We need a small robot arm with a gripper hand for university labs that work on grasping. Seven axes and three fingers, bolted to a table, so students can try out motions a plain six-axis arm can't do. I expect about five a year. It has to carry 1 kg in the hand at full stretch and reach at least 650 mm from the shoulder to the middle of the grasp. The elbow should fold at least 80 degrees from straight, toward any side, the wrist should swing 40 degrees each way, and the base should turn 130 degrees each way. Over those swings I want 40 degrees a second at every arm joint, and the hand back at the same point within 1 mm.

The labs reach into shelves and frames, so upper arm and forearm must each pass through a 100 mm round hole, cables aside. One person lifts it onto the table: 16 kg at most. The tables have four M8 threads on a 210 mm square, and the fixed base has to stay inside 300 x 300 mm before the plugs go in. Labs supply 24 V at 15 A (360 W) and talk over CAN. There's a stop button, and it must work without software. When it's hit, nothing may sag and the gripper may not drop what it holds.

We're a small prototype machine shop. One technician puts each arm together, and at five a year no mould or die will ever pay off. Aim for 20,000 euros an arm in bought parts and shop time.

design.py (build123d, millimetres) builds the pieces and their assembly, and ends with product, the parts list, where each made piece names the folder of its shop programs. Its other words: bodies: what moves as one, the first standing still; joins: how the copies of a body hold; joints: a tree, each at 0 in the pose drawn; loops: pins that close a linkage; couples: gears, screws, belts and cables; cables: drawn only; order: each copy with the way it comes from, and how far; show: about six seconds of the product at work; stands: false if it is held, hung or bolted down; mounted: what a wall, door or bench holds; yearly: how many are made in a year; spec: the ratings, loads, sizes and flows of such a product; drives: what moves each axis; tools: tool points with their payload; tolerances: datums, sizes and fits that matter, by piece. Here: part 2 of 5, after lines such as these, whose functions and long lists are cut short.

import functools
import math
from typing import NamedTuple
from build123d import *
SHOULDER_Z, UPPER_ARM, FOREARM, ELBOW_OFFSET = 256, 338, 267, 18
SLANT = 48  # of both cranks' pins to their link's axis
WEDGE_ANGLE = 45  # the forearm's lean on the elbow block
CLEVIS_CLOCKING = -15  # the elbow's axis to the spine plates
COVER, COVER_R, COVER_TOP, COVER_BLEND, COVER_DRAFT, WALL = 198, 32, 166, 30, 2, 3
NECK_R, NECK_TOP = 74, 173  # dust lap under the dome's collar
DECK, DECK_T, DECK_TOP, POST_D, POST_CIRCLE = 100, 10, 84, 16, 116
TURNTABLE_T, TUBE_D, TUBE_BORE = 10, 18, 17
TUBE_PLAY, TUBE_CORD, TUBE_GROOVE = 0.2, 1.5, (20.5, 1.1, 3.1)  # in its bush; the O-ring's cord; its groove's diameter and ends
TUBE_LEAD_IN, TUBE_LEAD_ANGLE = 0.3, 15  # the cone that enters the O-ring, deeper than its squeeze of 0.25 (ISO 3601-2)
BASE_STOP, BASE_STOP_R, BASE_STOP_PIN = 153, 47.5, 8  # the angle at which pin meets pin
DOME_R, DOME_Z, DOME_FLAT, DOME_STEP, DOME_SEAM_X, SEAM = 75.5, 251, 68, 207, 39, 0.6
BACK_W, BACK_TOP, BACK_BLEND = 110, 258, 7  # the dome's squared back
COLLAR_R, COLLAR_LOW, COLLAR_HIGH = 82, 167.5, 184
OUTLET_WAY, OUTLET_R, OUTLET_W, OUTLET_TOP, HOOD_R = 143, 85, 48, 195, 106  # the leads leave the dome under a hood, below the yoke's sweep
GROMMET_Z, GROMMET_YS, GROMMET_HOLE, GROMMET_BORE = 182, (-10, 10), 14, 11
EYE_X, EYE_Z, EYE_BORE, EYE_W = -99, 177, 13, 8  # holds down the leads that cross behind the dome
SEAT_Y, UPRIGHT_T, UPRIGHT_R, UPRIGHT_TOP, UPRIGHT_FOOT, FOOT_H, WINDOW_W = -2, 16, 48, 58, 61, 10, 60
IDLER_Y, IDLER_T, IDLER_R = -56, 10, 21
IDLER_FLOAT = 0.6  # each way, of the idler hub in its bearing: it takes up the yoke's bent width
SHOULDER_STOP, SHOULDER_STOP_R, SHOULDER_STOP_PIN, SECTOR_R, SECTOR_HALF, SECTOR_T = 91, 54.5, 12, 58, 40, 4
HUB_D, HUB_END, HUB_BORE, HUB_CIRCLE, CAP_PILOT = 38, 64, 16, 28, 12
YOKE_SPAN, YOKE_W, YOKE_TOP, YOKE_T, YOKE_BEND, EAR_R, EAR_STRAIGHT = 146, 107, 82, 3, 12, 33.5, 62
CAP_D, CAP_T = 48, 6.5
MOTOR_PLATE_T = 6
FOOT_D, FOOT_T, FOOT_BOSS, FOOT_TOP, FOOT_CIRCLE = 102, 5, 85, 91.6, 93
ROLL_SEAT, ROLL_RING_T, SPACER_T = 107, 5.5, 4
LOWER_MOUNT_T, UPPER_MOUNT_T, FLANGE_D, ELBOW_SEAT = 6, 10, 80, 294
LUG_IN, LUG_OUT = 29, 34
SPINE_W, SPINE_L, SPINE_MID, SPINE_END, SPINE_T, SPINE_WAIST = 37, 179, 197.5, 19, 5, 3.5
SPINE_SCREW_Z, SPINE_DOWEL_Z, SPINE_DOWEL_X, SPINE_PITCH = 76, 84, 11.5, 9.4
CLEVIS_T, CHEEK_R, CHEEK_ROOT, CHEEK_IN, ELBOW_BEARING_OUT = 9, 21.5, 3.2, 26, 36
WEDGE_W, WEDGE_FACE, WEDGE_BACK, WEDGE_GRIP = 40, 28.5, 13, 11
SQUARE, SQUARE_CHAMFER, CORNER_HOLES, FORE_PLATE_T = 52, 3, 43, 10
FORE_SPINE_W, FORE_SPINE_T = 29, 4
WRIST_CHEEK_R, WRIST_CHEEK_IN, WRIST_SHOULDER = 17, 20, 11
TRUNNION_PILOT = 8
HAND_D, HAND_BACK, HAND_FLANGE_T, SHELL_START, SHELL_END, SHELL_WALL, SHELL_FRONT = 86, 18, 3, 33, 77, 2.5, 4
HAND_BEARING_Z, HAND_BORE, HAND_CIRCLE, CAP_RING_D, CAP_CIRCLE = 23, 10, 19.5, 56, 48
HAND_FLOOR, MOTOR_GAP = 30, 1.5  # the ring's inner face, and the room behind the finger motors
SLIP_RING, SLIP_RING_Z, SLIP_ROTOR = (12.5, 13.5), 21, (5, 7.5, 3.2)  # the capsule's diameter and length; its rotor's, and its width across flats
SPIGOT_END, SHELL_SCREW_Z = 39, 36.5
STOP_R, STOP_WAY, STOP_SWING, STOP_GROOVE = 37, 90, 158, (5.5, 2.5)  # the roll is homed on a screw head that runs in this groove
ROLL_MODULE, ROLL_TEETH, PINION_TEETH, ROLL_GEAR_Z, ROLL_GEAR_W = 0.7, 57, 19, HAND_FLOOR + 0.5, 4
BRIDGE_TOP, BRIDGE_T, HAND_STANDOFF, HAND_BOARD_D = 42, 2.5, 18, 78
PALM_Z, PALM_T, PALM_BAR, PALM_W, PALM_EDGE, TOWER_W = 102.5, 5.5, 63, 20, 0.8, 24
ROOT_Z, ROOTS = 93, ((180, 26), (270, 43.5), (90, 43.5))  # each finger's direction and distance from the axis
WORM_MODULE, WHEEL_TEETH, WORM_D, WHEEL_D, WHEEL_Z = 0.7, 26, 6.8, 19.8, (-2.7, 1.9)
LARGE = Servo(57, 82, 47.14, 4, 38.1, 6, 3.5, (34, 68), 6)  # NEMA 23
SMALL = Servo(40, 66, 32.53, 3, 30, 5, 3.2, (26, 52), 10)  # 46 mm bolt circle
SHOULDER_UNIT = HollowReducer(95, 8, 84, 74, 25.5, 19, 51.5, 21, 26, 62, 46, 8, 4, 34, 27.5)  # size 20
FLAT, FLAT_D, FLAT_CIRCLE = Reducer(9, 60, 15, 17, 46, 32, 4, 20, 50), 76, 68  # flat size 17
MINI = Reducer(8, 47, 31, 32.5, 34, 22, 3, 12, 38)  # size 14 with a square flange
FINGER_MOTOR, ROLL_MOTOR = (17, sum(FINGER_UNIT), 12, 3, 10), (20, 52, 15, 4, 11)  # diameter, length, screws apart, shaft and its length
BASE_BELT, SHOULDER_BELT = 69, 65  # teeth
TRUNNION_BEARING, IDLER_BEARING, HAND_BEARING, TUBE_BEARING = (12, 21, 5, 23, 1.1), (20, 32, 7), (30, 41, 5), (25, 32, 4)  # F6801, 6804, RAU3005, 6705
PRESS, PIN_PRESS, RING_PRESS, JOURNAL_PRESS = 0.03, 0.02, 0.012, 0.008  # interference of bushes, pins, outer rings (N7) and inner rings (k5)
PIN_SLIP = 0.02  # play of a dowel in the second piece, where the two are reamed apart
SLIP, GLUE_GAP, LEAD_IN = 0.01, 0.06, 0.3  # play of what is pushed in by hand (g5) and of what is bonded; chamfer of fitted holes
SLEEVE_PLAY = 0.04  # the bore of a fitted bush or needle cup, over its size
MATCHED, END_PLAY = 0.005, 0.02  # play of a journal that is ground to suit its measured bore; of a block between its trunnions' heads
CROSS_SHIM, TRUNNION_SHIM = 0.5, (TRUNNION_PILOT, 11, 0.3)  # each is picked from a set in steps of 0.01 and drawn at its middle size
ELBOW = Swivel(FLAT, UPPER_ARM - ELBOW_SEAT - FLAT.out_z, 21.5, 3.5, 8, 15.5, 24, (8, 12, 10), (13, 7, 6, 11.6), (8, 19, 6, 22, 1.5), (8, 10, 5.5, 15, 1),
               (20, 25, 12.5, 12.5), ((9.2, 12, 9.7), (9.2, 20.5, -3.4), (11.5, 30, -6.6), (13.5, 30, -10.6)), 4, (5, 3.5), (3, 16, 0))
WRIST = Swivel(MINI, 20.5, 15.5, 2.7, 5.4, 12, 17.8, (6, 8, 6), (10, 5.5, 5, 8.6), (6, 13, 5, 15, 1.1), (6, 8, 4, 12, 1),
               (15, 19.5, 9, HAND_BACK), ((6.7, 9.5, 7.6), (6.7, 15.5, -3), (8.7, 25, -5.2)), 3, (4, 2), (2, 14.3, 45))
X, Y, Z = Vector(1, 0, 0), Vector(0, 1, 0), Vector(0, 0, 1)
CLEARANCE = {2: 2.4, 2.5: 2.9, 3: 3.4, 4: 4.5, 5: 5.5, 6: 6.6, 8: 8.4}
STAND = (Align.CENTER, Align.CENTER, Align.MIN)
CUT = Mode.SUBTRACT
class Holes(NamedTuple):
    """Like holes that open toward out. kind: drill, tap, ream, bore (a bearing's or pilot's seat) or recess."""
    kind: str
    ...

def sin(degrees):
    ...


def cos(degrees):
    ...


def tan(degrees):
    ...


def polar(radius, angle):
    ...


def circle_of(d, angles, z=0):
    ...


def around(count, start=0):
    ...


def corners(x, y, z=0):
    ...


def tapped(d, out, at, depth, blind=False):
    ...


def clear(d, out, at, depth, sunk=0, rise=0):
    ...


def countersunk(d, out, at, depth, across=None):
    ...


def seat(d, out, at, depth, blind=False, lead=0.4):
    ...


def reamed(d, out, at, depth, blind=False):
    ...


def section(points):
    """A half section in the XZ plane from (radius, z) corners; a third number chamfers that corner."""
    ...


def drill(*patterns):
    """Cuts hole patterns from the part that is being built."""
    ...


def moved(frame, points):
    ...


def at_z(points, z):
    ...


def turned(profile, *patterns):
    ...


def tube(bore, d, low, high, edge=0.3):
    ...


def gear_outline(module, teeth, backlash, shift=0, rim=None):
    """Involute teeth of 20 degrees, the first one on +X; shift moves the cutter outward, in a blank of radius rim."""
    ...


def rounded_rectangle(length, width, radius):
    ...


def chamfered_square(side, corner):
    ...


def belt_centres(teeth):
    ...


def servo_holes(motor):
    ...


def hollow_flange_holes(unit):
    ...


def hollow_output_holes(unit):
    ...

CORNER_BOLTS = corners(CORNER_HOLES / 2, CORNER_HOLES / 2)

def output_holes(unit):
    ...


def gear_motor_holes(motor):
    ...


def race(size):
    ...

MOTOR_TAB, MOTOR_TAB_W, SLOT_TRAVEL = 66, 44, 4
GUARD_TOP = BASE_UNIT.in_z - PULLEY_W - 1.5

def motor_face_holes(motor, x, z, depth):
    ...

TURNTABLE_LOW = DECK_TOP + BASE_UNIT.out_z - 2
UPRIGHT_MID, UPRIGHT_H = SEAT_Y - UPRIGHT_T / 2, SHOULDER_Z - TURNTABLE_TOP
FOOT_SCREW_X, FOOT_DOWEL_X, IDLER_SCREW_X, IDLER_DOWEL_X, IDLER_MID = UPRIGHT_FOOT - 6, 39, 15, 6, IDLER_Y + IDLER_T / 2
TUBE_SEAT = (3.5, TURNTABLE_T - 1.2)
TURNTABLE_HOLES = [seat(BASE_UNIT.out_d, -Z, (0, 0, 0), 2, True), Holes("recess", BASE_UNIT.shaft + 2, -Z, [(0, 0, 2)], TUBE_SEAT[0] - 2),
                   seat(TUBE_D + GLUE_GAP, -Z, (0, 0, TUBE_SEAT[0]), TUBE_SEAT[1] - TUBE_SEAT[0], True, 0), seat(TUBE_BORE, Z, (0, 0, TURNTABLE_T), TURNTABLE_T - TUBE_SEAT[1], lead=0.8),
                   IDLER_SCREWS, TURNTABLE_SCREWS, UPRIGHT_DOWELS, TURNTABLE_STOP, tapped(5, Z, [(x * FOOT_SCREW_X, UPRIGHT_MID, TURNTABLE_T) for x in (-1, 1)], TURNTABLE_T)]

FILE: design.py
def make_turntable():
    side = [(IDLER_R + 4, IDLER_Y - 2), (UPRIGHT_FOOT, UPRIGHT_MID - 10), (UPRIGHT_FOOT, UPRIGHT_MID + 10), (8, BASE_STOP_R + 10)]
    with BuildPart() as table:
        with BuildSketch() as outline:
            Polygon(*side, *[(-x, y) for x, y in side[::-1]], align=None)
            fillet(outline.vertices(), 8)
        extrude(amount=TURNTABLE_T)
        drill(*TURNTABLE_HOLES)
    return table.part


TUBE_LOW = DECK_TOP + GUARD_TOP + 1
TUBE_L = TURNTABLE_LOW + TUBE_SEAT[1] - TUBE_LOW

TUBE_PROFILE = [(TUBE_BORE / 2, 0), (TUBE_D / 2 - TUBE_LEAD_IN, 0), (TUBE_D / 2, TUBE_LEAD_IN / tan(TUBE_LEAD_ANGLE)), (TUBE_D / 2, TUBE_L), (TUBE_BORE / 2, TUBE_L)]


def make_cable_tube():
    """Its coned end points down; the cone's edges are rounded by tumbling, and it goes into the O-ring greased."""
    return turned(TUBE_PROFILE)


TUBE_BUSH_R, TUBE_BUSH_IN = (TUBE_BEARING[0] + JOURNAL_PRESS) / 2, (TUBE_D + TUBE_PLAY) / 2
TUBE_BUSH_PROFILE = [(TUBE_BUSH_IN, -1), (TUBE_BUSH_R + 1, -1), (TUBE_BUSH_R + 1, 0), (TUBE_BUSH_R, 0), (TUBE_BUSH_R, TUBE_BEARING[2], LEAD_IN), (TUBE_BUSH_IN, TUBE_BEARING[2], 0.6)]


def make_tube_bush():
    """The tube slides in from above; the O-ring makes the bush and the bearing's inner ring turn with it."""
    d, low, high = TUBE_GROOVE
    with BuildPart() as bush:
        revolve(section(TUBE_BUSH_PROFILE), Axis.Z)
        with Locations((0, 0, low)):
            Cylinder(d / 2, high - low, align=STAND, mode=CUT)
    return bush.part


def make_tube_o_ring():
    with BuildPart() as ring:
        Torus((TUBE_D + TUBE_CORD) / 2, TUBE_CORD / 2)
    return ring.part


# The uprights and the shoulder motor's plate lie with the shoulder's axis along Z, +X down, and z = 0 at the reducer's seat.
SHOULDER_MOTOR_X, DOME_SCREW_Y = belt_centres(SHOULDER_BELT), 13
PLATE_SCREWS = moved(Pos(SHOULDER_MOTOR_X, 0, -UPRIGHT_T), corners(18, (WINDOW_W / 2 + UPRIGHT_R) / 2))
UPRIGHT_FEET = clear(5, X, [(UPRIGHT_H, y * FOOT_SCREW_X, -UPRIGHT_T / 2) for y in (-1, 1)], FOOT_H)
SHOULDER_PIN_WAY = 180 - SHOULDER_STOP - SECTOR_HALF - math.degrees(math.asin(SHOULDER_STOP_PIN / 2 / SHOULDER_STOP_R))
UPRIGHT_STOPS = reamed(SHOULDER_STOP_PIN - PIN_PRESS, Z, circle_of(2 * SHOULDER_STOP_R, (-SHOULDER_PIN_WAY, SHOULDER_PIN_WAY)), UPRIGHT_T)
UPRIGHT_HOLES = [seat(SHOULDER_UNIT.body, Z, (0, 0, 0), UPRIGHT_T), tapped(3, Z, at_z(hollow_flange_holes(SHOULDER_UNIT).at, 0), 8, True), UPRIGHT_STOPS,
                 tapped(4, -Z, PLATE_SCREWS, 9, True), UPRIGHT_FEET, reamed(4, X, [(UPRIGHT_H, y * FOOT_DOWEL_X, -UPRIGHT_T / 2) for y in (-1, 1)], 7, True),
                 tapped(4, -X, [(-UPRIGHT_TOP, y * DOME_SCREW_Y, -UPRIGHT_T / 2) for y in (-1, 1)], 8, True)]


def make_drive_upright():
    side = [(UPRIGHT_H, WINDOW_W / 2), (UPRIGHT_H, UPRIGHT_FOOT), (UPRIGHT_H - FOOT_H, UPRIGHT_FOOT), (UPRIGHT_H - FOOT_H, UPRIGHT_R), (-22, UPRIGHT_R), (-UPRIGHT_TOP, 21)]
    roof = SHOULDER_MOTOR_X - LARGE.frame / 2 - 3
    with BuildPart() as upright:
        with BuildSketch() as outline:
            Polygon((roof, WINDOW_W / 2), *side, *[(x, -y) for x, y in side[::-1]], (roof, -WINDOW_W / 2), align=None)
            fillet([v for v in outline.vertices() if v.X < roof + 1], 4.5)
            fillet([v for v in outline.vertices() if v.X > roof + 10], 2.6)
        extrude(amount=UPRIGHT_T, dir=-Z)
        drill(*UPRIGHT_HOLES)
    return upright.part


SHOULDER_MOTOR_PLATE_HOLES = motor_face_holes(LARGE, SHOULDER_MOTOR_X, -UPRIGHT_T, MOTOR_PLATE_T)


def make_shoulder_motor_plate():
    with BuildPart() as plate:
        with BuildSketch(Plane.XY.offset(-UPRIGHT_T)):
            with Locations((SHOULDER_MOTOR_X, 0)):
                RectangleRounded(LARGE.frame + 3, 2 * UPRIGHT_R - 4, 6)
            with Locations(*at_z(PLATE_SCREWS, 0)):
                SlotCenterToCenter(SLOT_TRAVEL, CLEARANCE[4], mode=CUT)
        extrude(amount=-MOTOR_PLATE_T)
        drill(*SHOULDER_MOTOR_PLATE_HOLES)
    return plate.part


IDLER_HOLES = [seat(IDLER_BEARING[1] - RING_PRESS, -Z, (0, 0, 0), IDLER_BEARING[2], True), Holes("recess", IDLER_BEARING[1] - 3, -Z, [(0, 0, IDLER_BEARING[2])], IDLER_T - IDLER_BEARING[2]),
               tapped(5, X, [(UPRIGHT_H, y * IDLER_SCREW_X, IDLER_T / 2) for y in (-1, 1)], 13, True), reamed(4, X, [(UPRIGHT_H, y * IDLER_DOWEL_X, IDLER_T / 2) for y in (-1, 1)], 7, True)]


def make_idler_upright():
    with BuildPart() as upright:
        with BuildSketch():
            Circle(IDLER_R)
            Rectangle(UPRIGHT_H, 2 * IDLER_R, align=(Align.MIN, Align.CENTER))
            with Locations((UPRIGHT_H / 2, 0)):
                SlotOverall(UPRIGHT_H - 48, 26, mode=CUT)
        extrude(amount=IDLER_T)
        drill(*IDLER_HOLES)
    return upright.part


# Hubs, spacers and caps have z outward along the shoulder's axis, from the middle, and +X along the arm.
EAR_IN, EAR_OUT = YOKE_SPAN / 2 - YOKE_T, YOKE_SPAN / 2
EAR_SCREWS, CAP_SCREWS = circle_of(HUB_CIRCLE, (60, 120, 240, 300)), circle_of(HUB_CIRCLE, (0, 180))
EAR_DOWELS, DOWEL_GRIP = circle_of(HUB_CIRCLE, (90, 270)), 7.1  # they carry the shoulder's torque into the yoke; the cap keeps them in, and an M3 screw draws them
HUB_START = SEAT_Y + SHOULDER_UNIT.out_z
DRIVE_HUB_PROFILE = [(HUB_BORE / 2, HUB_START + 2), (14, HUB_START + 2), (14, HUB_START), (SHOULDER_UNIT.out_d / 2, HUB_START), (SHOULDER_UNIT.out_d / 2, HUB_START - 2, 0.4), (34, HUB_START - 2),
                     (34, HUB_START + 7, 0.5), (HUB_D / 2, HUB_START + 7), (HUB_D / 2, HUB_END, 0.5), (HUB_BORE / 2, HUB_END, 0.5)]
DRIVE_HUB_SCREWS = clear(4, -Z, at_z(hollow_output_holes(SHOULDER_UNIT).at, HUB_START), 7)
DRIVE_HUB_HOLES = [tapped(5, Z, at_z(EAR_SCREWS, HUB_END), 10, True), tapped(4, Z, at_z(CAP_SCREWS, HUB_END), 8, True),
                   reamed(5, Z, at_z(EAR_DOWELS, HUB_END), DOWEL_GRIP + 0.1, True), DRIVE_HUB_SCREWS]


def make_drive_hub():
    return turned(DRIVE_HUB_PROFILE, *DRIVE_HUB_HOLES)


SECTOR_Z = HUB_START + DRIVE_HUB_SCREWS.depth


def make_stop_sector():
    """Under the hub's screws; it swings between two pins in the upright."""
    with BuildPart() as sector:
        with BuildSketch() as outline:
            Polygon((0, 0), *[polar(2 * SECTOR_R, s * SECTOR_HALF) for s in (-1, 1)], align=None)
            Circle(SECTOR_R, mode=Mode.INTERSECT)
            Circle(SHOULDER_UNIT.out_d / 2)
            fillet([v for v in outline.vertices() if abs(v.Y) > 1 and v.X > 0], 2)
            Circle(HUB_D / 2 + 0.2, mode=CUT)
            with PolarLocations(SHOULDER_UNIT.out_circle / 2 - 3, SHOULDER_UNIT.out_count):  # the screws' notches
                SlotCenterToCenter(6, CLEARANCE[4], mode=CUT)
        extrude(amount=SECTOR_T)
    return sector.part


CIRCLIP_Z, CIRCLIP_T = -IDLER_Y - IDLER_BEARING[2] - IDLER_FLOAT, 1.2  # DIN 471 20 x 1.2, groove 19 x 1.3
JOURNAL_R, JOURNAL_END = (IDLER_BEARING[0] - SLIP) / 2, IDLER_FLOAT - IDLER_Y
IDLER_HUB_PROFILE = [(HUB_BORE / 2, CIRCLIP_Z - 2.8), (JOURNAL_R, CIRCLIP_Z - 2.8, 0.5), (JOURNAL_R, CIRCLIP_Z - 1.3), (9.5, CIRCLIP_Z - 1.3), (9.5, CIRCLIP_Z), (JOURNAL_R, CIRCLIP_Z),
                     (JOURNAL_R, JOURNAL_END), (11.5, JOURNAL_END), (11.5, JOURNAL_END + 0.5), (HUB_D / 2, JOURNAL_END + 0.5), (HUB_D / 2, HUB_END, 0.5), (HUB_BORE / 2, HUB_END, 0.5)]
IDLER_HUB_HOLES = [tapped(d, Z, at_z(points, HUB_END), HUB_END - JOURNAL_END - 0.5) for d, points in ((5, EAR_SCREWS), (4, CAP_SCREWS))]


def make_idler_hub():
    return turned(IDLER_HUB_PROFILE, *IDLER_HUB_HOLES)


def make_circlip():
    with BuildPart() as clip:
        with BuildSketch():
            Circle(12)
            Circle(9.5, mode=CUT)
            Rectangle(15, 3, align=(Align.MIN, Align.CENTER), mode=CUT)
        extrude(amount=-CIRCLIP_T)
    return clip.part


EAR_SPACER_PROFILE = [(CAP_PILOT / 2, HUB_END - 2), (HUB_BORE / 2 - 0.02, HUB_END - 2, 0.4), (HUB_BORE / 2 - 0.02, HUB_END), (HUB_D / 2, HUB_END, 0.3), (HUB_D / 2, EAR_IN, 1), (CAP_PILOT / 2, EAR_IN, 0.4)]
EAR_SPACER_HOLES = [*[clear(d, Z, at_z(points, EAR_IN), EAR_IN - HUB_END) for d, points in ((5, EAR_SCREWS), (4, CAP_SCREWS))],
                    reamed(5, Z, at_z(EAR_DOWELS, EAR_IN), EAR_IN - HUB_END)]


def make_ear_spacer():
    return turned(EAR_SPACER_PROFILE, *EAR_SPACER_HOLES)


# ---------------------------------------------------------------- dome, yoke and caps
CAP_PROFILE = [(0, EAR_IN - 3), (CAP_PILOT / 2 - 0.03, EAR_IN - 3, 0.5), (CAP_PILOT / 2 - 0.03, EAR_OUT), (CAP_D / 2, EAR_OUT), (CAP_D / 2, EAR_OUT + CAP_T, 1.5), (0, EAR_OUT + CAP_T)]
CAP_HOLES = [countersunk(4, Z, at_z(CAP_SCREWS, EAR_OUT + CAP_T), CAP_T), Holes("recess", 10.5, -Z, at_z(EAR_SCREWS, EAR_OUT), 3.3)]


def make_pivot_cap():
    return turned(CAP_PROFILE, *CAP_HOLES)


def dome_body(inset):
    radius = DOME_R - inset
    with BuildPart() as dome:
        with BuildSketch(Plane.XZ):
            with BuildLine():
                Polyline((0, DOME_Z + radius), (0, COLLAR_LOW), (radius, COLLAR_LOW), (radius, DOME_Z))
                RadiusArc((0, DOME_Z + radius), (radius, DOME_Z), radius)
            make_face()
        revolve(axis=Axis.Z)
        with BuildSketch(Plane.YZ):  # a flat under each ear
            with Locations(*[(side * (DOME_FLAT - inset + 20), DOME_STEP - inset + 60) for side in (-1, 1)]):
                RectangleRounded(40, 120, 5 + inset)
        extrude(amount=DOME_R, both=True, mode=CUT)
    return dome.part


def dome_back(inset):
    """The squared back, and on its far corner the box for the grommets."""
    floor = Plane.XY.offset(COLLAR_LOW + inset)
    with BuildPart() as back:
        with BuildSketch(floor):
            Rectangle(DOME_R + 0.1 - inset, BACK_W - 2 * inset, align=(Align.MAX, Align.CENTER))
        extrude(amount=BACK_TOP - COLLAR_LOW - 2 * inset)
        fillet([edge for edge in back.edges() if edge.center().X < -1 and edge.center().Z > COLLAR_HIGH], BACK_BLEND - inset)
        with Locations(OUTLET_AT * Pos(OUTLET_R - inset, 0, COLLAR_LOW + inset)):
            Box(OUTLET_R / 2, OUTLET_W - 2 * inset, OUTLET_TOP - COLLAR_LOW - 2 * inset, align=(Align.MAX, Align.CENTER, Align.MIN))
            Box(OUTLET_R / 2, OUTLET_W, OUTLET_TOP - WALL - COLLAR_LOW, align=(Align.MIN, Align.CENTER, Align.MIN), mode=CUT)
    return back.part


DOME_BOSS_Z = SHOULDER_Z + UPRIGHT_TOP
DOME_HOLES = clear(4, Z, [(x * DOME_SCREW_Y, UPRIGHT_MID, DOME_BOSS_Z + 8) for x in (-1, 1)], 8, sunk=3, rise=10)
OUTLET_AT = Rot(0, 0, OUTLET_WAY)
GROMMETS = [OUTLET_AT * Pos(OUTLET_R - WALL / 2, y, GROMMET_Z) * Rot(0, 90, 0) for y in GROMMET_YS]


def collared_dome(inset):
    with BuildPart() as dome:
        add(dome_body(inset))
        with BuildSketch(Plane.XZ) as collar:
            with Locations((DOME_R - 1, COLLAR_LOW)):
                Rectangle(COLLAR_R - inset - DOME_R + 1, COLLAR_HIGH - inset - COLLAR_LOW, align=(Align.MIN, Align.MIN))
            fillet(collar.vertices().group_by(Axis.X)[-1].sort_by(Axis.Y)[-1], 4 - inset)
        revolve(axis=Axis.Z)
    return dome.part


def make_dome():
    with BuildPart() as dome:
        add(collared_dome(0))
        with Locations(*[(s * DOME_SEAM_X, 0, DOME_Z) for s in (-1, 1)]):  # a seam on each side of the flats
            Box(SEAM, 3 * DOME_R, 3 * DOME_R, mode=CUT)
        add(collared_dome(SEAM))
        add(dome_back(0))
        with BuildSketch(Plane(OUTLET_AT).offset(OUTLET_TOP)):  # the hood
            with Locations((HOOD_R, 0)):
                RectangleRounded(HOOD_R - DOME_R, OUTLET_W, BACK_BLEND, align=(Align.MAX, Align.CENTER))
        extrude(amount=-WALL)
        with BuildSketch(Plane.XZ):  # the eye
            with Locations((EYE_X, EYE_Z)):
                Circle(EYE_BORE / 2 + WALL)
                Rectangle(-EYE_X - DOME_R, EYE_W, align=(Align.MIN, Align.CENTER))
                Circle(EYE_BORE / 2, mode=CUT)
        extrude(amount=EYE_W / 2, both=True)
        fillet([edge for edge in dome.edges().filter_by(GeomType.CIRCLE) if abs(edge.radius - EYE_BORE / 2) < 0.01], 1.5)
        add(dome_body(WALL), mode=CUT)
        add(dome_back(WALL), mode=CUT)
        with Locations((0, 0, COLLAR_LOW)):
            Cylinder(NECK_R + 1.5, NECK_TOP + 1.5 - COLLAR_LOW, align=STAND, mode=CUT)
        with Locations(*at_z(DOME_HOLES.at, DOME_BOSS_Z)):
            Cylinder(6, 10, align=STAND)
        with Locations(Plane.XZ.shift_origin((0, 0, SHOULDER_Z))):
            Cylinder(HUB_D / 2 + 2, 2 * DOME_R, mode=CUT)
        with Locations(*GROMMETS):
            Cylinder(GROMMET_HOLE / 2, 4 * WALL, mode=CUT)
        drill(DOME_HOLES)
    return dome.part


def make_grommet():
    groove, lip = WALL / 2 + 0.3, GROMMET_HOLE / 2 + 2
    return turned([(GROMMET_BORE / 2, -groove - 1.5), (lip, -groove - 1.5, 0.6), (lip, -groove), (GROMMET_HOLE / 2, -groove), (GROMMET_HOLE / 2, groove), (lip, groove), (lip, groove + 1.5, 0.6), (GROMMET_BORE / 2, groove + 1.5)])


def ear_outline():
    """In the ear's plane: x across, y up from the shoulder's axis."""
    corner = Vector(YOKE_W / 2, EAR_STRAIGHT)
    x, y = polar(EAR_R, math.degrees(math.atan2(corner.Y, corner.X) - math.acos(EAR_R / corner.length)))
    with BuildSketch() as outline:
        with BuildLine():
            Polyline((x, y), corner, (corner.X, YOKE_TOP), (-corner.X, YOKE_TOP), (-corner.X, corner.Y), (-x, y))
            ThreePointArc((-x, y), (0, -EAR_R), (x, y))
        make_face()
    return outline.sketch


FOOT_SCREWS = circle_of(FOOT_CIRCLE, around(3))
YOKE_HOLES = [tapped(4, Z, at_z(FOOT_SCREWS, YOKE_TOP), YOKE_T),  # they strip at twice the screws' yield load; a nut would meet the dome
              *[reamed(5, Y * s, [(across, s * EAR_OUT, along) for along, across, _ in EAR_DOWELS], YOKE_T) for s in (-1, 1)]]
EAR_HOLES = [(CAP_PILOT + 0.2, [(0, 0, 0)]), (CLEARANCE[5], EAR_SCREWS), (CLEARANCE[4], CAP_SCREWS)]
FOOT_PILOT = 16


def make_yoke():
    with BuildPart() as yoke:
        with BuildSketch(Plane.YZ):
            with Locations((0, YOKE_TOP - 100)):
                RectangleRounded(YOKE_SPAN, 200, YOKE_BEND + YOKE_T)
                RectangleRounded(YOKE_SPAN - 2 * YOKE_T, 200 - 2 * YOKE_T, YOKE_BEND, mode=CUT)
        extrude(amount=YOKE_W / 2, both=True)
        with BuildSketch(Plane.XZ):
            add(ear_outline())
            for d, points in EAR_HOLES:
                with Locations(*[(across, along) for along, across, _ in points]):
                    Circle(d / 2, mode=CUT)
        extrude(amount=YOKE_SPAN, both=True, mode=Mode.INTERSECT)
        drill(*YOKE_HOLES, Holes("drill", FOOT_PILOT + 0.2, Z, [(0, 0, YOKE_TOP)], YOKE_T))
    return yoke.part


# ---------------------------------------------------------------- upper arm
ROLL_FACE = ROLL_SEAT - FLAT.out_z
FOOT_PROFILE = [(0, YOKE_TOP - 2.5), (FOOT_PILOT / 2, YOKE_TOP - 2.5, 0.5), (FOOT_PILOT / 2, YOKE_TOP), (FOOT_D / 2, YOKE_TOP), (FOOT_D / 2, YOKE_TOP + FOOT_T, 0.8), (FOOT_BOSS / 2, YOKE_TOP + FOOT_T),
                (FOOT_BOSS / 2, FOOT_TOP, 1.5), (FLAT.out_d / 2, FOOT_TOP, 0.4), (FLAT.out_d / 2, ROLL_FACE), (0, ROLL_FACE)]
FOOT_RIM_HOLES = clear(4, Z, circle_of(FOOT_CIRCLE, around(6), YOKE_TOP + FOOT_T), FOOT_T)
FOOT_OUTPUT_HOLES = countersunk(4, -Z, at_z(output_holes(FLAT).at, YOKE_TOP), ROLL_FACE - YOKE_TOP)


def make_foot_flange():
    return turned(FOOT_PROFILE, FOOT_RIM_HOLES, FOOT_OUTPUT_HOLES)


# Ring, spacer and mounts have z toward their reducer, from its seat.
CLEVIS_SCREWS = [a + b for a in (-45, -15, 15, 45) for b in (0, 180)]
RING_SCREWS = [a + CLEVIS_CLOCKING for a in CLEVIS_SCREWS]
ROLL_RING_PROFILE = tube(FLAT.body + 0.04, FLAT_D, FLAT.flange_t, FLAT.flange_t + ROLL_RING_T)
ROLL_RING_HOLES = clear(3, Z, circle_of(FLAT_CIRCLE, RING_SCREWS, FLAT.flange_t + ROLL_RING_T), ROLL_RING_T, sunk=3.3)


def make_roll_ring():
    return turned(ROLL_RING_PROFILE, ROLL_RING_HOLES)


SPACER_PROFILE = [(22, -SPACER_T - 1.4), (FLAT.pilot / 2 - 0.02, -SPACER_T - 1.4, 0.3), (FLAT.pilot / 2 - 0.02, -SPACER_T), (FLAT_D / 2 - 0.5, -SPACER_T), (FLAT_D / 2 - 0.5, 0),
                  (FLAT.pilot / 2, 0, 0.3), (FLAT.pilot / 2, -1.6), (22, -1.6)]
SPACER_HOLES = [clear(3, Z, circle_of(FLAT_CIRCLE, RING_SCREWS), SPACER_T), clear(4, Z, at_z(servo_holes(LARGE).at, 0), SPACER_T)]


def make_roll_spacer():
    with BuildPart() as spacer:
        revolve(section(SPACER_PROFILE), Axis.Z)
        Box(FLAT_D, 2 * LUG_OUT - 0.4, 20, mode=Mode.INTERSECT)
        drill(*SPACER_HOLES)
    return spacer.part


SPINE_SCREW_X = [k * SPINE_PITCH for k in (-1.5, -0.5, 0.5, 1.5)]
LOWER_MIDDLE, UPPER_MIDDLE = ROLL_SEAT + SPACER_T - SPINE_MID, SPINE_MID - ELBOW_SEAT  # the spine's middle, from each mount


def mount_holes(thickness, middle):
    sides = [holes for s in (-1, 1) for holes in (
        tapped(4, Y * s, [(x, s * LUG_OUT, middle + SPINE_SCREW_Z) for x in SPINE_SCREW_X], LUG_OUT - LUG_IN),
        reamed(3, Y * s, [(x * SPINE_DOWEL_X, s * LUG_OUT, middle + SPINE_DOWEL_Z) for x in (-1, 1)], LUG_OUT - LUG_IN if middle + SPINE_DOWEL_Z < -thickness else 3, middle + SPINE_DOWEL_Z > -thickness))]
    return [seat(FLAT.pilot, Z, (0, 0, 0), 1.6, True, 0.3), seat(LARGE.pilot, -Z, (0, 0, -thickness), thickness - 1.6),
            tapped(3, Z, circle_of(FLAT_CIRCLE, RING_SCREWS), 6.4, True), tapped(4, Z, at_z(servo_holes(LARGE).at, 0), thickness), *sides]


def mount(d, thickness, middle):
    """A motor flange with a lug for each spine plate."""
    with BuildPart() as flange:
        with BuildSketch():
            Circle(d / 2)
        extrude(amount=-thickness)
        with BuildSketch(Plane.XY.offset(-thickness)):
            with Locations((0, (LUG_IN + LUG_OUT) / 2), (0, -(LUG_IN + LUG_OUT) / 2)):
                Rectangle(SPINE_W, LUG_OUT - LUG_IN)
            Circle(d / 2, mode=Mode.INTERSECT)
        extrude(amount=middle + SPINE_SCREW_Z - 5 + thickness)
        with BuildSketch(Plane.XY.offset(middle + SPINE_L / 2)):  # seats of the spine plates
            Rectangle(d, d + 2)
            Rectangle(d, 2 * LUG_OUT, mode=CUT)
        extrude(amount=-30, mode=CUT)
        drill(*mount_holes(thickness, middle))
    return flange.part


def make_roll_mount():
    return mount(FLAT_D, LOWER_MOUNT_T, LOWER_MIDDLE)


def make_elbow_mount():
    return mount(FLANGE_D, UPPER_MOUNT_T, UPPER_MIDDLE)


# Spine plates lie along X, with z outward from their seat.
SPINE_SCREWS = countersunk(4, Z, [(s * SPINE_SCREW_Z, y, SPINE_T) for s in (-1, 1) for y in SPINE_SCREW_X], SPINE_T, across=8)
SPINE_DOWELS = reamed(3 - PIN_PRESS, Z, corners(SPINE_DOWEL_Z, SPINE_DOWEL_X, SPINE_T), SPINE_T)


def make_upper_spine():
    with BuildPart() as spine:
        Box(SPINE_L, SPINE_W, SPINE_T, align=STAND)
        with Locations((0, 0, SPINE_WAIST)):
            Box(SPINE_L - 2 * SPINE_END, SPINE_W, SPINE_T, align=STAND, mode=CUT)
        drill(SPINE_SCREWS, SPINE_DOWELS)
    return spine.part


# ---------------------------------------------------------------- slanted-crank joints, about the point where their axes meet
def cheek_holes(joint, inner, outer, rise):
    """Both cheeks' seats are bored in line, and each is recessed for its bearing's flange. The far cheek has the mastering hole."""
    _, d, _, flange, flange_t = TRUNNION_BEARING
    zero, (x, z) = joint.zero[0], polar(*joint.zero[1:])
    return [*[seat(d - RING_PRESS, Y * s, (0, s * (outer - flange_t), 0), outer - flange_t - inner, lead=LEAD_IN) for s in (-1, 1)],
            *[Holes("recess", flange + 0.3, Y * s, [(0, s * outer, 0)], flange_t, rise=rise) for s in (-1, 1)],
            Holes("ream", zero, Y, [(x, outer, z)], outer - inner, head=(zero + 2, 0.5) if rise else (0, 0), rise=rise)]


CLEVIS_LOW = ELBOW_SEAT + FLAT.flange_t - UPPER_ARM
CLEVIS_PROFILE = [(CHEEK_IN - 0.2, CLEVIS_LOW + 6.5), (FLAT.body / 2, CLEVIS_LOW + 6.5), (FLAT.body / 2, CLEVIS_LOW, 0.5), (FLANGE_D / 2, CLEVIS_LOW, 0.4), (FLANGE_D / 2, CHEEK_R + 0.5), (CHEEK_IN - 0.2, CHEEK_R + 0.5)]
CLEVIS_HOLES = [clear(3, Z, circle_of(FLAT_CIRCLE, CLEVIS_SCREWS, CLEVIS_LOW + CLEVIS_T), CLEVIS_T, sunk=3.5, rise=CHEEK_ROOT),
                *cheek_holes(ELBOW, CHEEK_IN, ELBOW_BEARING_OUT, FLANGE_D / 2 - ELBOW_BEARING_OUT)]


def cheek_outline(radius, floor, low, width, root):
    """A round-topped cheek on its base, seen along the pivot."""
    with BuildSketch() as outline:
        Circle(radius)
        Rectangle(2 * radius, -floor, align=(Align.CENTER, Align.MAX))
        with Locations((0, low)):
            Rectangle(width, floor - low, align=(Align.CENTER, Align.MIN))
        fillet([v for v in outline.vertices() if abs(v.Y - floor) < 0.01 and abs(v.X) < radius + 0.1], root)
    return outline.sketch


def make_elbow_clevis():
    floor = CLEVIS_LOW + CLEVIS_T
    with BuildPart() as clevis:
        revolve(section(CLEVIS_PROFILE), Axis.Z)
        extrude(Plane.XZ * cheek_outline(CHEEK_R, floor, CLEVIS_LOW, FLANGE_D + 2, CHEEK_ROOT), FLANGE_D, both=True, mode=Mode.INTERSECT)
        with Locations((0, 0, floor)):
            Box(FLANGE_D, 2 * CHEEK_IN, FLANGE_D, align=STAND, mode=CUT)
        drill(*CLEVIS_HOLES)
    return clevis.part


WRIST_LOW = -WRIST.drop - MINI.out_z + MINI.flange_t
WRIST_POCKET_FLOOR = WRIST_LOW + MINI.body_end - MINI.flange_t - 0.5

WRIST_CLEVIS_HOLES = [seat(MINI.body, -Z, (0, 0, WRIST_LOW), MINI.body_end - MINI.flange_t + 0.5, True), tapped(4, -Z, at_z(CORNER_BOLTS, WRIST_LOW), 9, True),
                      *cheek_holes(WRIST, WRIST_CHEEK_IN, SQUARE / 2, 0)]


def make_wrist_clevis():
    with BuildPart() as clevis:
        extrude(Pos(0, 0, WRIST_LOW) * chamfered_square(SQUARE, SQUARE_CHAMFER), WRIST_CHEEK_R - WRIST_LOW)
        extrude(Plane.XZ * cheek_outline(WRIST_CHEEK_R, -WRIST_SHOULDER, WRIST_LOW, SQUARE + 2, 4.5), SQUARE, both=True, mode=Mode.INTERSECT)
        with BuildSketch(Plane.XY.offset(-WRIST_SHOULDER)):
            RectangleRounded(2 * WRIST_CHEEK_IN, 2 * WRIST_CHEEK_IN, 5.5)
        extrude(amount=WRIST_POCKET_FLOOR + WRIST_SHOULDER, mode=CUT)
        with Locations((0, 0, -WRIST_SHOULDER)):
            Box(SQUARE, 2 * WRIST_CHEEK_IN, SQUARE, align=STAND, mode=CUT)
        drill(*WRIST_CLEVIS_HOLES)
    return clevis.part


PIN_WAY = Vector(sin(SLANT), 0, -cos(SLANT))  # from the joint's centre down the crank's pin


def crank_holes(joint):
    return [countersunk(joint.unit.out_screw, Z, at_z(output_holes(joint.unit).at[1:], joint.disc_t - joint.drop), joint.disc_t),
            seat(joint.sleeve[1] - (PRESS if joint is ELBOW else 0), -PIN_WAY, tuple(PIN_WAY * joint.boss_from), joint.sleeve[2] + 0.3, True, 0.3)]


def crank(joint):
    with BuildPart() as part:
        with BuildSketch(Plane(origin=PIN_WAY * joint.boss_from, x_dir=Y, z_dir=PIN_WAY)):  # the slanted boss
            Circle(joint.boss_r)
            Rectangle(2 * joint.boss_r, 30, align=(Align.CENTER, Align.MAX))
        extrude(amount=30)
        with Locations((0, 0, -joint.drop)):
            Box(2 * joint.boss_end, 30, 30, align=STAND, mode=Mode.INTERSECT)
        with BuildSketch(Plane.XY.offset(-joint.drop)) as disc:
            Circle(joint.disc_r)
            Rectangle(joint.boss_end, 2 * joint.boss_r, align=(Align.MIN, Align.CENTER))
            fillet([v for v in disc.vertices() if 0 < v.X < joint.disc_r - 0.1], 3.2)
        extrude(amount=joint.disc_t)
        revolve(section([(0, -joint.drop - 1.5), (joint.unit.out_pilot / 2 - 0.01, -joint.drop - 1.5), (joint.unit.out_pilot / 2 - 0.01, -joint.drop), (0, -joint.drop)]), Axis.Z)
        drill(*crank_holes(joint))
    return part.part


def make_elbow_crank():
    return crank(ELBOW)


def make_wrist_crank():
    return crank(WRIST)


def cross_size(joint):
    """Its head, between the shims on the bushes' flanges."""
    width, below, above, _ = joint.head
    return 2 * (joint.steps[0][0] - joint.thrust[4] - CROSS_SHIM), width, below + above


def cross_shim(joint):
    """DIN 988: bore, outside, thickness."""
    return joint.bearing[0], joint.bearing[0] + 6, CROSS_SHIM


def cross_profile(joint):
    """The stem that runs in the crank widens into the head, with no step where it is thin."""
    (_, below, above, neck), stem, end = joint.head, (joint.sleeve[0] + SLEEVE_PLAY - MATCHED) / 2, -joint.boss_from - joint.sleeve[2]
    r = math.floor(math.hypot(*cross_size(joint)[:2]) - 0.5) / 2
    return [(0, end), (stem, end, 0.5), (stem, 0.5 - joint.boss_from), (neck / 2, -below, 0.5), (r, -below), (r, above), (0, above)]


def cross_hole(joint):
    length = cross_size(joint)[0]
    return reamed(joint.bearing[0], X, [(length / 2, 0, 0)], length)


def cross(joint):
    with BuildPart() as part:
        revolve(section(cross_profile(joint)), Axis.Z)
        Box(*cross_size(joint)[:2], 4 * joint.boss_from, mode=Mode.INTERSECT)
        chamfer(part.faces().sort_by(Axis.Z)[-1].edges(), 0.5)
        drill(cross_hole(joint))
    return part.part


def make_elbow_cross():
    return cross(ELBOW)


def make_wrist_cross():
    return cross(WRIST)


def pin_profile(joint):
    """Ground to suit the cross: it is pushed through bearings, bushes, shims and cross by hand."""
    r, end = (joint.bearing[0] - MATCHED) / 2, joint.block[0]
    return [(0, -end), (r, -end, 0.4), (r, end, 0.4), (0, end)]


def pin_holes(joint):
    return [tapped(joint.pin_screw, Z * s, [(0, 0, s * joint.block[0])], 2 * joint.pin_screw, True) for s in (1, -1)]


def make_cross_pin():
    return turned(pin_profile(ELBOW), *pin_holes(ELBOW))


def make_wrist_pin():
    return turned(pin_profile(WRIST), *pin_holes(WRIST))


def block_holes(joint):
    """For each side the flange's recess, the bearing's seat, the trunnion's pilot and its thread; then the bushes' bore and the mastering hole."""
    length, width, *_ = joint.block
    _, d, deep, flange, flange_t = joint.bearing
    wall, (x, z) = length - deep - 0.3, polar(*joint.zero[1:])
    screw, socket = joint.trunnion[0], joint.trunnion[1] + 0.2
    sides = [holes for s in (-1, 1) for holes in (
        Holes("recess", flange + 0.3, X * s, [(s * length, 0, 0)], flange_t), seat(d - RING_PRESS, X * s, (s * (length - flange_t), 0, 0), length - flange_t - wall, True, LEAD_IN),
        seat(TRUNNION_PILOT, Y * s, (0, s * width, 0), socket, True, LEAD_IN), tapped(screw, Y * s, [(0, s * (width - socket), 0)], width - socket - joint.steps[0][1]))]
    return [*sides, seat(joint.thrust[1], X, (wall, 0, 0), 2 * wall, lead=0), Holes("ream", joint.zero[0], Y, [(x, width, z)], 3, True)]


def hollow_block(joint):
    length, width, below, above = joint.block
    with Locations((0, 0, -below)):
        Box(2 * length, 2 * width, below + above, align=STAND)
    for x, y, roof in joint.steps:
        extrude(Pos(0, 0, roof) * rounded_rectangle(2 * x, 2 * y, 3.2), -below - roof, mode=CUT)
    drill(*block_holes(joint))


WEDGE_SCREWS, WEDGE_DOWELS = corners(7.5, 16.5), [(0, y, ELBOW.block[3]) for y in (-17, 17)]
ELBOW_BLOCK_HOLES = [clear(4, -Z, at_z(WEDGE_SCREWS, -ELBOW.block[2]), sum(ELBOW.block[2:]), sunk=16), reamed(3 - PIN_PRESS, Z, WEDGE_DOWELS, 4, True)]


def make_elbow_block():
    with BuildPart() as block:
        hollow_block(ELBOW)
        drill(*ELBOW_BLOCK_HOLES)
    return block.part


HAND_SCREWS, HAND_DOWELS = circle_of(HAND_CIRCLE, around(4, 45)), [(0, y, HAND_BACK) for y in (-12, 12)]
WRIST_BLOCK_HOLES = [tapped(3, Z, at_z(HAND_SCREWS, HAND_BACK), 7.6, True), reamed(3 - PIN_PRESS, Z, HAND_DOWELS, 5.2, True)]


def make_wrist_block():
    with BuildPart() as block:
        hollow_block(WRIST)
        with BuildSketch(Plane.XY.offset(HAND_BACK)):  # way for the gripper's lead
            with Locations((10, 0)):
                SlotCenterToCenter(24, 5)
        extrude(amount=-8.5, mode=CUT)
        drill(*WRIST_BLOCK_HOLES)
    return block.part


def trunnion_profile(joint, bearing_out, head, head_t):
    """Along z from the joint's centre. It slides into its bearings by hand, its shim sets the end play, and its head bears on the inner ring only."""
    r, pilot, ring = (TRUNNION_BEARING[0] - MATCHED) / 2, (TRUNNION_PILOT - SLIP) / 2, race(TRUNNION_BEARING)
    end, face, under = joint.block[1] - joint.trunnion[1], joint.block[1] + TRUNNION_SHIM[2], bearing_out + END_PLAY / 2
    rim = [(ring, under), (ring, bearing_out + 0.3), (head / 2, bearing_out + 0.3)]
    return [(0, end), (pilot, end, 0.3), (pilot, face), (r, face, 0.3), (r, under), *rim, (head / 2, bearing_out + head_t, 0.4), (0, bearing_out + head_t)]


# At the elbow's peak the nearer cheek takes 1.3 kN, on two bearings of 1.04 kN static rating each.
# That is 7.8 N m on the trunnion's face, which its M5 screw of class 12.9, at 6.5 N m and 7 kN, keeps shut up to 15 N m.
ELBOW_TRUNNION_PROFILE = trunnion_profile(ELBOW, ELBOW_BEARING_OUT, 17, 2.8)
ELBOW_TRUNNION_HOLE = clear(ELBOW.trunnion[0], Z, [(0, 0, ELBOW_TRUNNION_PROFILE[-1][1])], ELBOW_TRUNNION_PROFILE[-1][1] - ELBOW_TRUNNION_PROFILE[0][1], sunk=6)
WRIST_TRUNNION_PROFILE = trunnion_profile(WRIST, SQUARE / 2, 15.5, 1.5)
WRIST_TRUNNION_HOLE = clear(WRIST.trunnion[0], Z, [(0, 0, WRIST_TRUNNION_PROFILE[-1][1])], WRIST_TRUNNION_PROFILE[-1][1] - WRIST_TRUNNION_PROFILE[0][1])


def make_elbow_trunnion():
    return turned(ELBOW_TRUNNION_PROFILE, ELBOW_TRUNNION_HOLE)


def make_wrist_trunnion():
    return turned(WRIST_TRUNNION_PROFILE, WRIST_TRUNNION_HOLE)


ON_WEDGE = Rot(0, WEDGE_ANGLE, 0) * Pos(-ELBOW_OFFSET, 0, 0)  # the forearm's frame, from the elbow block
WEDGE_WAY = Vector(sin(WEDGE_ANGLE), 0, cos(WEDGE_ANGLE))
WEDGE_OUTPUT_HOLES = clear(3, -WEDGE_WAY, moved(ON_WEDGE, at_z(output_holes(MINI).at, WEDGE_FACE - WEDGE_GRIP - 4)), WEDGE_GRIP + 4, sunk=4, rise=14)
WEDGE_HOLES = [WEDGE_OUTPUT_HOLES, tapped(4, -Z, at_z(WEDGE_SCREWS, ELBOW.block[3]), 8, True), reamed(3 + PIN_SLIP, -Z, WEDGE_DOWELS, 4.2, True)]


def make_wedge():
    floor = ELBOW.block[3]
    front, back = (moved(ON_WEDGE, [(x, 0, WEDGE_FACE)])[0][::2] for x in (19, -18))
    with BuildPart() as wedge:
        with BuildSketch(Plane.XZ) as side:
            Polygon((-WEDGE_BACK, floor), (front[0] - front[1] + floor, floor), front, back, (-WEDGE_BACK, back[1] - back[0] - WEDGE_BACK), align=None)
            fillet(side.vertices().group_by(Axis.X)[0].sort_by(Axis.Y)[-1], 8)
        extrude(amount=WEDGE_W / 2, both=True)
        with Locations(ON_WEDGE * Pos(0, 0, WEDGE_FACE)):
            Cylinder(MINI.out_pilot / 2 - 0.01, 1.5, align=STAND)
        drill(*WEDGE_HOLES)
    return wedge.part


# ---------------------------------------------------------------- forearm
FORE_LOW_SEAT, FORE_HIGH_SEAT = WEDGE_FACE + MINI.out_z, FOREARM - WRIST.drop - MINI.out_z
FORE_SCREW_X, FORE_SCREW_Z = (-SPINE_PITCH, 0, SPINE_PITCH), (FORE_HIGH_SEAT - FORE_LOW_SEAT - FORE_PLATE_T) / 2
FORE_PLATE_HOLES = [seat(MINI.pilot, Z, (0, 0, 0), 1.6, True, LEAD_IN), seat(SMALL.pilot, -Z, (0, 0, -FORE_PLATE_T), FORE_PLATE_T - 1.6),
                    tapped(SMALL.screw, Z, at_z(servo_holes(SMALL).at, 0), FORE_PLATE_T), clear(4, Z, CORNER_BOLTS, FORE_PLATE_T),
                    *[tapped(4, Y * s, [(x, s * SQUARE / 2, -FORE_PLATE_T / 2) for x in FORE_SCREW_X], 7.2, True) for s in (-1, 1)]]
FORE_SPINE_SCREWS = countersunk(4, Z, [(s * FORE_SCREW_Z, y, FORE_SPINE_T) for s in (-1, 1) for y in FORE_SCREW_X], FORE_SPINE_T, across=8)


def make_forearm_plate():
    with BuildPart() as plate:
        extrude(chamfered_square(SQUARE, SQUARE_CHAMFER), -FORE_PLATE_T)
        drill(*FORE_PLATE_HOLES)
    return plate.part


def make_forearm_spine():
    with BuildPart() as spine:
        Box(2 * FORE_SCREW_Z + FORE_PLATE_T, FORE_SPINE_W, FORE_SPINE_T, align=STAND)
        drill(FORE_SPINE_SCREWS)
    return spine.part


# ---------------------------------------------------------------- gripper, with z from the wrist's axis
HAND_BEARING_END, HAND_RING_START = HAND_BEARING_Z + HAND_BEARING[2], HAND_BACK + HAND_FLANGE_T + 0.5
HAND_HUB_R, HAND_HUB_END, CAPSULE_R = (HAND_BEARING[0] + JOURNAL_PRESS) / 2, HAND_BEARING_END - 1.5, (SLIP_RING[0] + GLUE_GAP) / 2
HAND_FLANGE_PROFILE = [(HAND_BORE / 2, HAND_BACK, 0.8), (HAND_D / 2, HAND_BACK, 0.5), (HAND_D / 2, HAND_BACK + HAND_FLANGE_T), (HAND_HUB_R + 1.5, HAND_BACK + HAND_FLANGE_T), (HAND_HUB_R + 1.5, HAND_BEARING_Z),
                       (HAND_HUB_R, HAND_BEARING_Z), (HAND_HUB_R, HAND_HUB_END, 0.4), (CAPSULE_R, HAND_HUB_END, 0.3), (CAPSULE_R, SLIP_RING_Z), (HAND_BORE / 2, SLIP_RING_Z)]
STOP_THREAD = tapped(2.5, Z, circle_of(2 * STOP_R, [STOP_WAY], HAND_BACK + HAND_FLANGE_T), HAND_FLANGE_T)
HAND_FLANGE_HOLES = [clear(3, -Z, at_z(HAND_SCREWS, HAND_BACK), HAND_HUB_END - HAND_BACK), reamed(3 + PIN_SLIP, -Z, HAND_DOWELS, HAND_HUB_END - HAND_BACK), STOP_THREAD]


def make_hand_flange():
    return turned(HAND_FLANGE_PROFILE, *HAND_FLANGE_HOLES)


ROLL_CENTRES, ROLL_GEAR_END = ROLL_MODULE * (ROLL_TEETH + PINION_TEETH) / 2, ROLL_GEAR_Z + ROLL_GEAR_W
ROLL_GEAR_PROFILE = [(CAPSULE_R, HAND_HUB_END + 0.2), (HAND_HUB_R - 0.01, HAND_HUB_END + 0.2, 0.3), (HAND_HUB_R - 0.01, HAND_BEARING_END), (HAND_HUB_R + 1.5, HAND_BEARING_END), (HAND_HUB_R + 1.5, ROLL_GEAR_Z),
                     (ROLL_MODULE * (ROLL_TEETH + 2) / 2, ROLL_GEAR_Z), (ROLL_MODULE * (ROLL_TEETH + 2) / 2, ROLL_GEAR_END), (CAPSULE_R, ROLL_GEAR_END)]
ROLL_GEAR_HOLES = clear(3, Z, at_z(HAND_SCREWS, ROLL_GEAR_END), ROLL_GEAR_END - HAND_HUB_END, sunk=3.2)
BACKLASH = 0.06


def toothed(profile, module, teeth, *patterns):
    with BuildPart() as gear:
        revolve(section(profile), Axis.Z)
        extrude(gear_outline(module, teeth, BACKLASH), 2 * SHELL_END, both=True, mode=Mode.INTERSECT)
        drill(*patterns)
    return gear.part


def make_roll_gear():
    return toothed(ROLL_GEAR_PROFILE, ROLL_MODULE, ROLL_TEETH, ROLL_GEAR_HOLES)


CAPSULE_END = SLIP_RING_Z + SLIP_RING[1]


def make_slip_ring_capsule():
    r, bore = SLIP_RING[0] / 2, SLIP_ROTOR[0] / 2 + 0.04
    return turned([(0, SLIP_RING_Z), (r, SLIP_RING_Z, 0.3), (r, CAPSULE_END, 0.3), (bore, CAPSULE_END), (bore, SLIP_RING_Z + 4), (0, SLIP_RING_Z + 4)])


def make_slip_ring_rotor():
    d, length, flats = SLIP_ROTOR
    with BuildPart() as rotor:
        revolve(section([(0, SLIP_RING_Z + 4.1), (d / 2, SLIP_RING_Z + 4.1), (d / 2, CAPSULE_END + length, 0.3), (0, CAPSULE_END + length)]), Axis.Z)
        with Locations(*[(0, s * (flats + 1) / 2, BRIDGE_TOP - BRIDGE_T - 1) for s in (-1, 1)]):
            Box(d, 1, length, align=STAND, mode=CUT)
    return rotor.part


PINION_END = BRIDGE_TOP - BRIDGE_T - 0.3
PINION_PROFILE = [(0, ROLL_GEAR_Z), (ROLL_MODULE * (PINION_TEETH + 2) / 2, ROLL_GEAR_Z), (ROLL_MODULE * (PINION_TEETH + 2) / 2, ROLL_GEAR_END), (5, ROLL_GEAR_END), (5, PINION_END, 0.3), (0, PINION_END)]
PINION_HOLES = [Holes("ream", ROLL_MOTOR[3], Z, [(0, 0, PINION_END)], PINION_END - ROLL_GEAR_Z), tapped(2.5, X, [(5, 0, (ROLL_GEAR_END + PINION_END) / 2)], 3.6)]


def make_roll_pinion():
    return toothed(PINION_PROFILE, ROLL_MODULE, PINION_TEETH, *PINION_HOLES)


SHELL_R, SPIGOT_IN, HAND_SEAT_R = HAND_D / 2 - SHELL_WALL, 36, (HAND_BEARING[1] - RING_PRESS) / 2
SHELL_SCREWS = (0, 60, 120, 240, 300)
CAP_RING_SCREWS, BRIDGE_SCREWS, HAND_BOARD_HOLES = circle_of(CAP_CIRCLE, around(4, 45)), circle_of(64, (-34, 34)), circle_of(64, (55, 180, 305))
HAND_RING_PROFILE = [(19.2, HAND_RING_START), (HAND_D / 2, HAND_RING_START, 0.3), (HAND_D / 2, SHELL_START), (SHELL_R - 0.03, SHELL_START), (SHELL_R - 0.03, SPIGOT_END, 0.5), (SPIGOT_IN, SPIGOT_END),
                     (SPIGOT_IN, HAND_FLOOR), (CAP_RING_D / 2, HAND_FLOOR, 0.3), (CAP_RING_D / 2, HAND_BEARING_END), (HAND_SEAT_R, HAND_BEARING_END, 0.4), (HAND_SEAT_R, HAND_BEARING_Z), (19.2, HAND_BEARING_Z)]
HAND_RING_HOLES = [tapped(2.5, Z, at_z(CAP_RING_SCREWS, HAND_BEARING_END), HAND_BEARING_END - HAND_RING_START),
                   tapped(2.5, Z, at_z(BRIDGE_SCREWS + HAND_BOARD_HOLES, HAND_FLOOR), HAND_FLOOR - HAND_RING_START),
                   *[tapped(2.5, Vector(*polar(1, a)), circle_of(2 * SHELL_R, [a], SHELL_SCREW_Z), SHELL_R - SPIGOT_IN + 0.2) for a in SHELL_SCREWS]]
MOTOR_NOTCH_W, MOTOR_NOTCH_Z = FINGER_MOTOR[0] + 1, SHELL_END - SHELL_FRONT - FINGER_MOTOR[1] - MOTOR_GAP  # in the spigot, for two finger motors


def make_hand_ring():
    with BuildPart() as ring:
        revolve(section(HAND_RING_PROFILE), Axis.Z)
        with BuildSketch(Plane.XY.offset(HAND_RING_START)):
            SlotArc(Edge.make_three_point_arc(*circle_of(2 * STOP_R, [STOP_WAY + k * STOP_SWING for k in (-1, 0, 1)])), STOP_GROOVE[0])
        extrude(amount=STOP_GROOVE[1], dir=Z, mode=CUT)
        with Locations((0, 0, MOTOR_NOTCH_Z)):
            Box(MOTOR_NOTCH_W, HAND_D, SPIGOT_END, align=STAND, mode=CUT)
        drill(*HAND_RING_HOLES)
    return ring.part


BEARING_CAP_PROFILE = [(19.2, HAND_BEARING_END), (CAP_RING_D / 2 - 0.05, HAND_BEARING_END, 0.3), (CAP_RING_D / 2 - 0.05, HAND_FLOOR), (19.2, HAND_FLOOR)]
BEARING_CAP_HOLES = countersunk(2.5, Z, at_z(CAP_RING_SCREWS, HAND_FLOOR), HAND_FLOOR - HAND_BEARING_END)


def make_bearing_cap():
    return turned(BEARING_CAP_PROFILE, BEARING_CAP_HOLES)


BRIDGE_HOLES = [clear(2.5, Z, at_z(BRIDGE_SCREWS, BRIDGE_TOP), BRIDGE_TOP - HAND_FLOOR, sunk=1), Holes("ream", 2 * ROLL_MOTOR[3], Z, [(ROLL_CENTRES, 0, BRIDGE_TOP)], BRIDGE_T),
                countersunk(2, -Z, moved(Pos(ROLL_CENTRES, 0, BRIDGE_TOP - BRIDGE_T), gear_motor_holes(ROLL_MOTOR).at), BRIDGE_T)]


def make_motor_bridge():
    with BuildPart() as bridge:
        with BuildSketch(Plane.XY.offset(HAND_FLOOR)) as plan:
            with Locations((BRIDGE_SCREWS[0][0], 0)):
                SlotCenterToCenter(2 * BRIDGE_SCREWS[1][1], 7, rotation=90)
            with Locations((ROLL_CENTRES, 0)):
                Circle(ROLL_MOTOR[0] / 2 + 0.5)
            with Locations((-SLIP_ROTOR[0] / 2, 0)):  # the fork that turns the slip ring's rotor
                Rectangle(ROLL_CENTRES, SLIP_ROTOR[2] + 3.4, align=(Align.MIN, Align.CENTER))
                SlotCenterToCenter(2 * SLIP_ROTOR[0] - 1, SLIP_ROTOR[2] + 0.1, mode=CUT)
            fillet([v for v in plan.vertices() if v.X > 5 and 3 < abs(v.Y) < ROLL_MOTOR[0] / 2 + 0.5], 3.2)
        extrude(amount=BRIDGE_TOP - HAND_FLOOR)
        with Locations((ROLL_CENTRES, 0, HAND_FLOOR)):
            Box(3 * ROLL_CENTRES, 25, BRIDGE_TOP - BRIDGE_T - HAND_FLOOR, align=STAND, mode=CUT)
        drill(*BRIDGE_HOLES)
    return bridge.part


# A finger's frame lies on its root: x outward, y along the gripper, z along the pins.
FINGERS = [Rot(0, 0, way) * Pos(out, 0, ROOT_Z) * Rot(90, 0, 0) for way, out in ROOTS]
WORM_X, KNUCKLE_LOW, KNUCKLE_HIGH = -(WORM_MODULE * WHEEL_TEETH + WORM_D) / 2, SHELL_END - ROOT_Z, PALM_Z - ROOT_Z
FINGER_MOTORS = [finger * Pos(WORM_X, KNUCKLE_LOW - SHELL_FRONT, 0) * Rot(-90, 0, 0) for finger in FINGERS]
KNUCKLE_SCREWS = [(-18, KNUCKLE_LOW, z) for z in (-6, 6)]
TOWER_SCREWS, PALM_END_SCREW = [(11, y, SHELL_END) for y in (-7, 7)], (35, 0, PALM_Z)
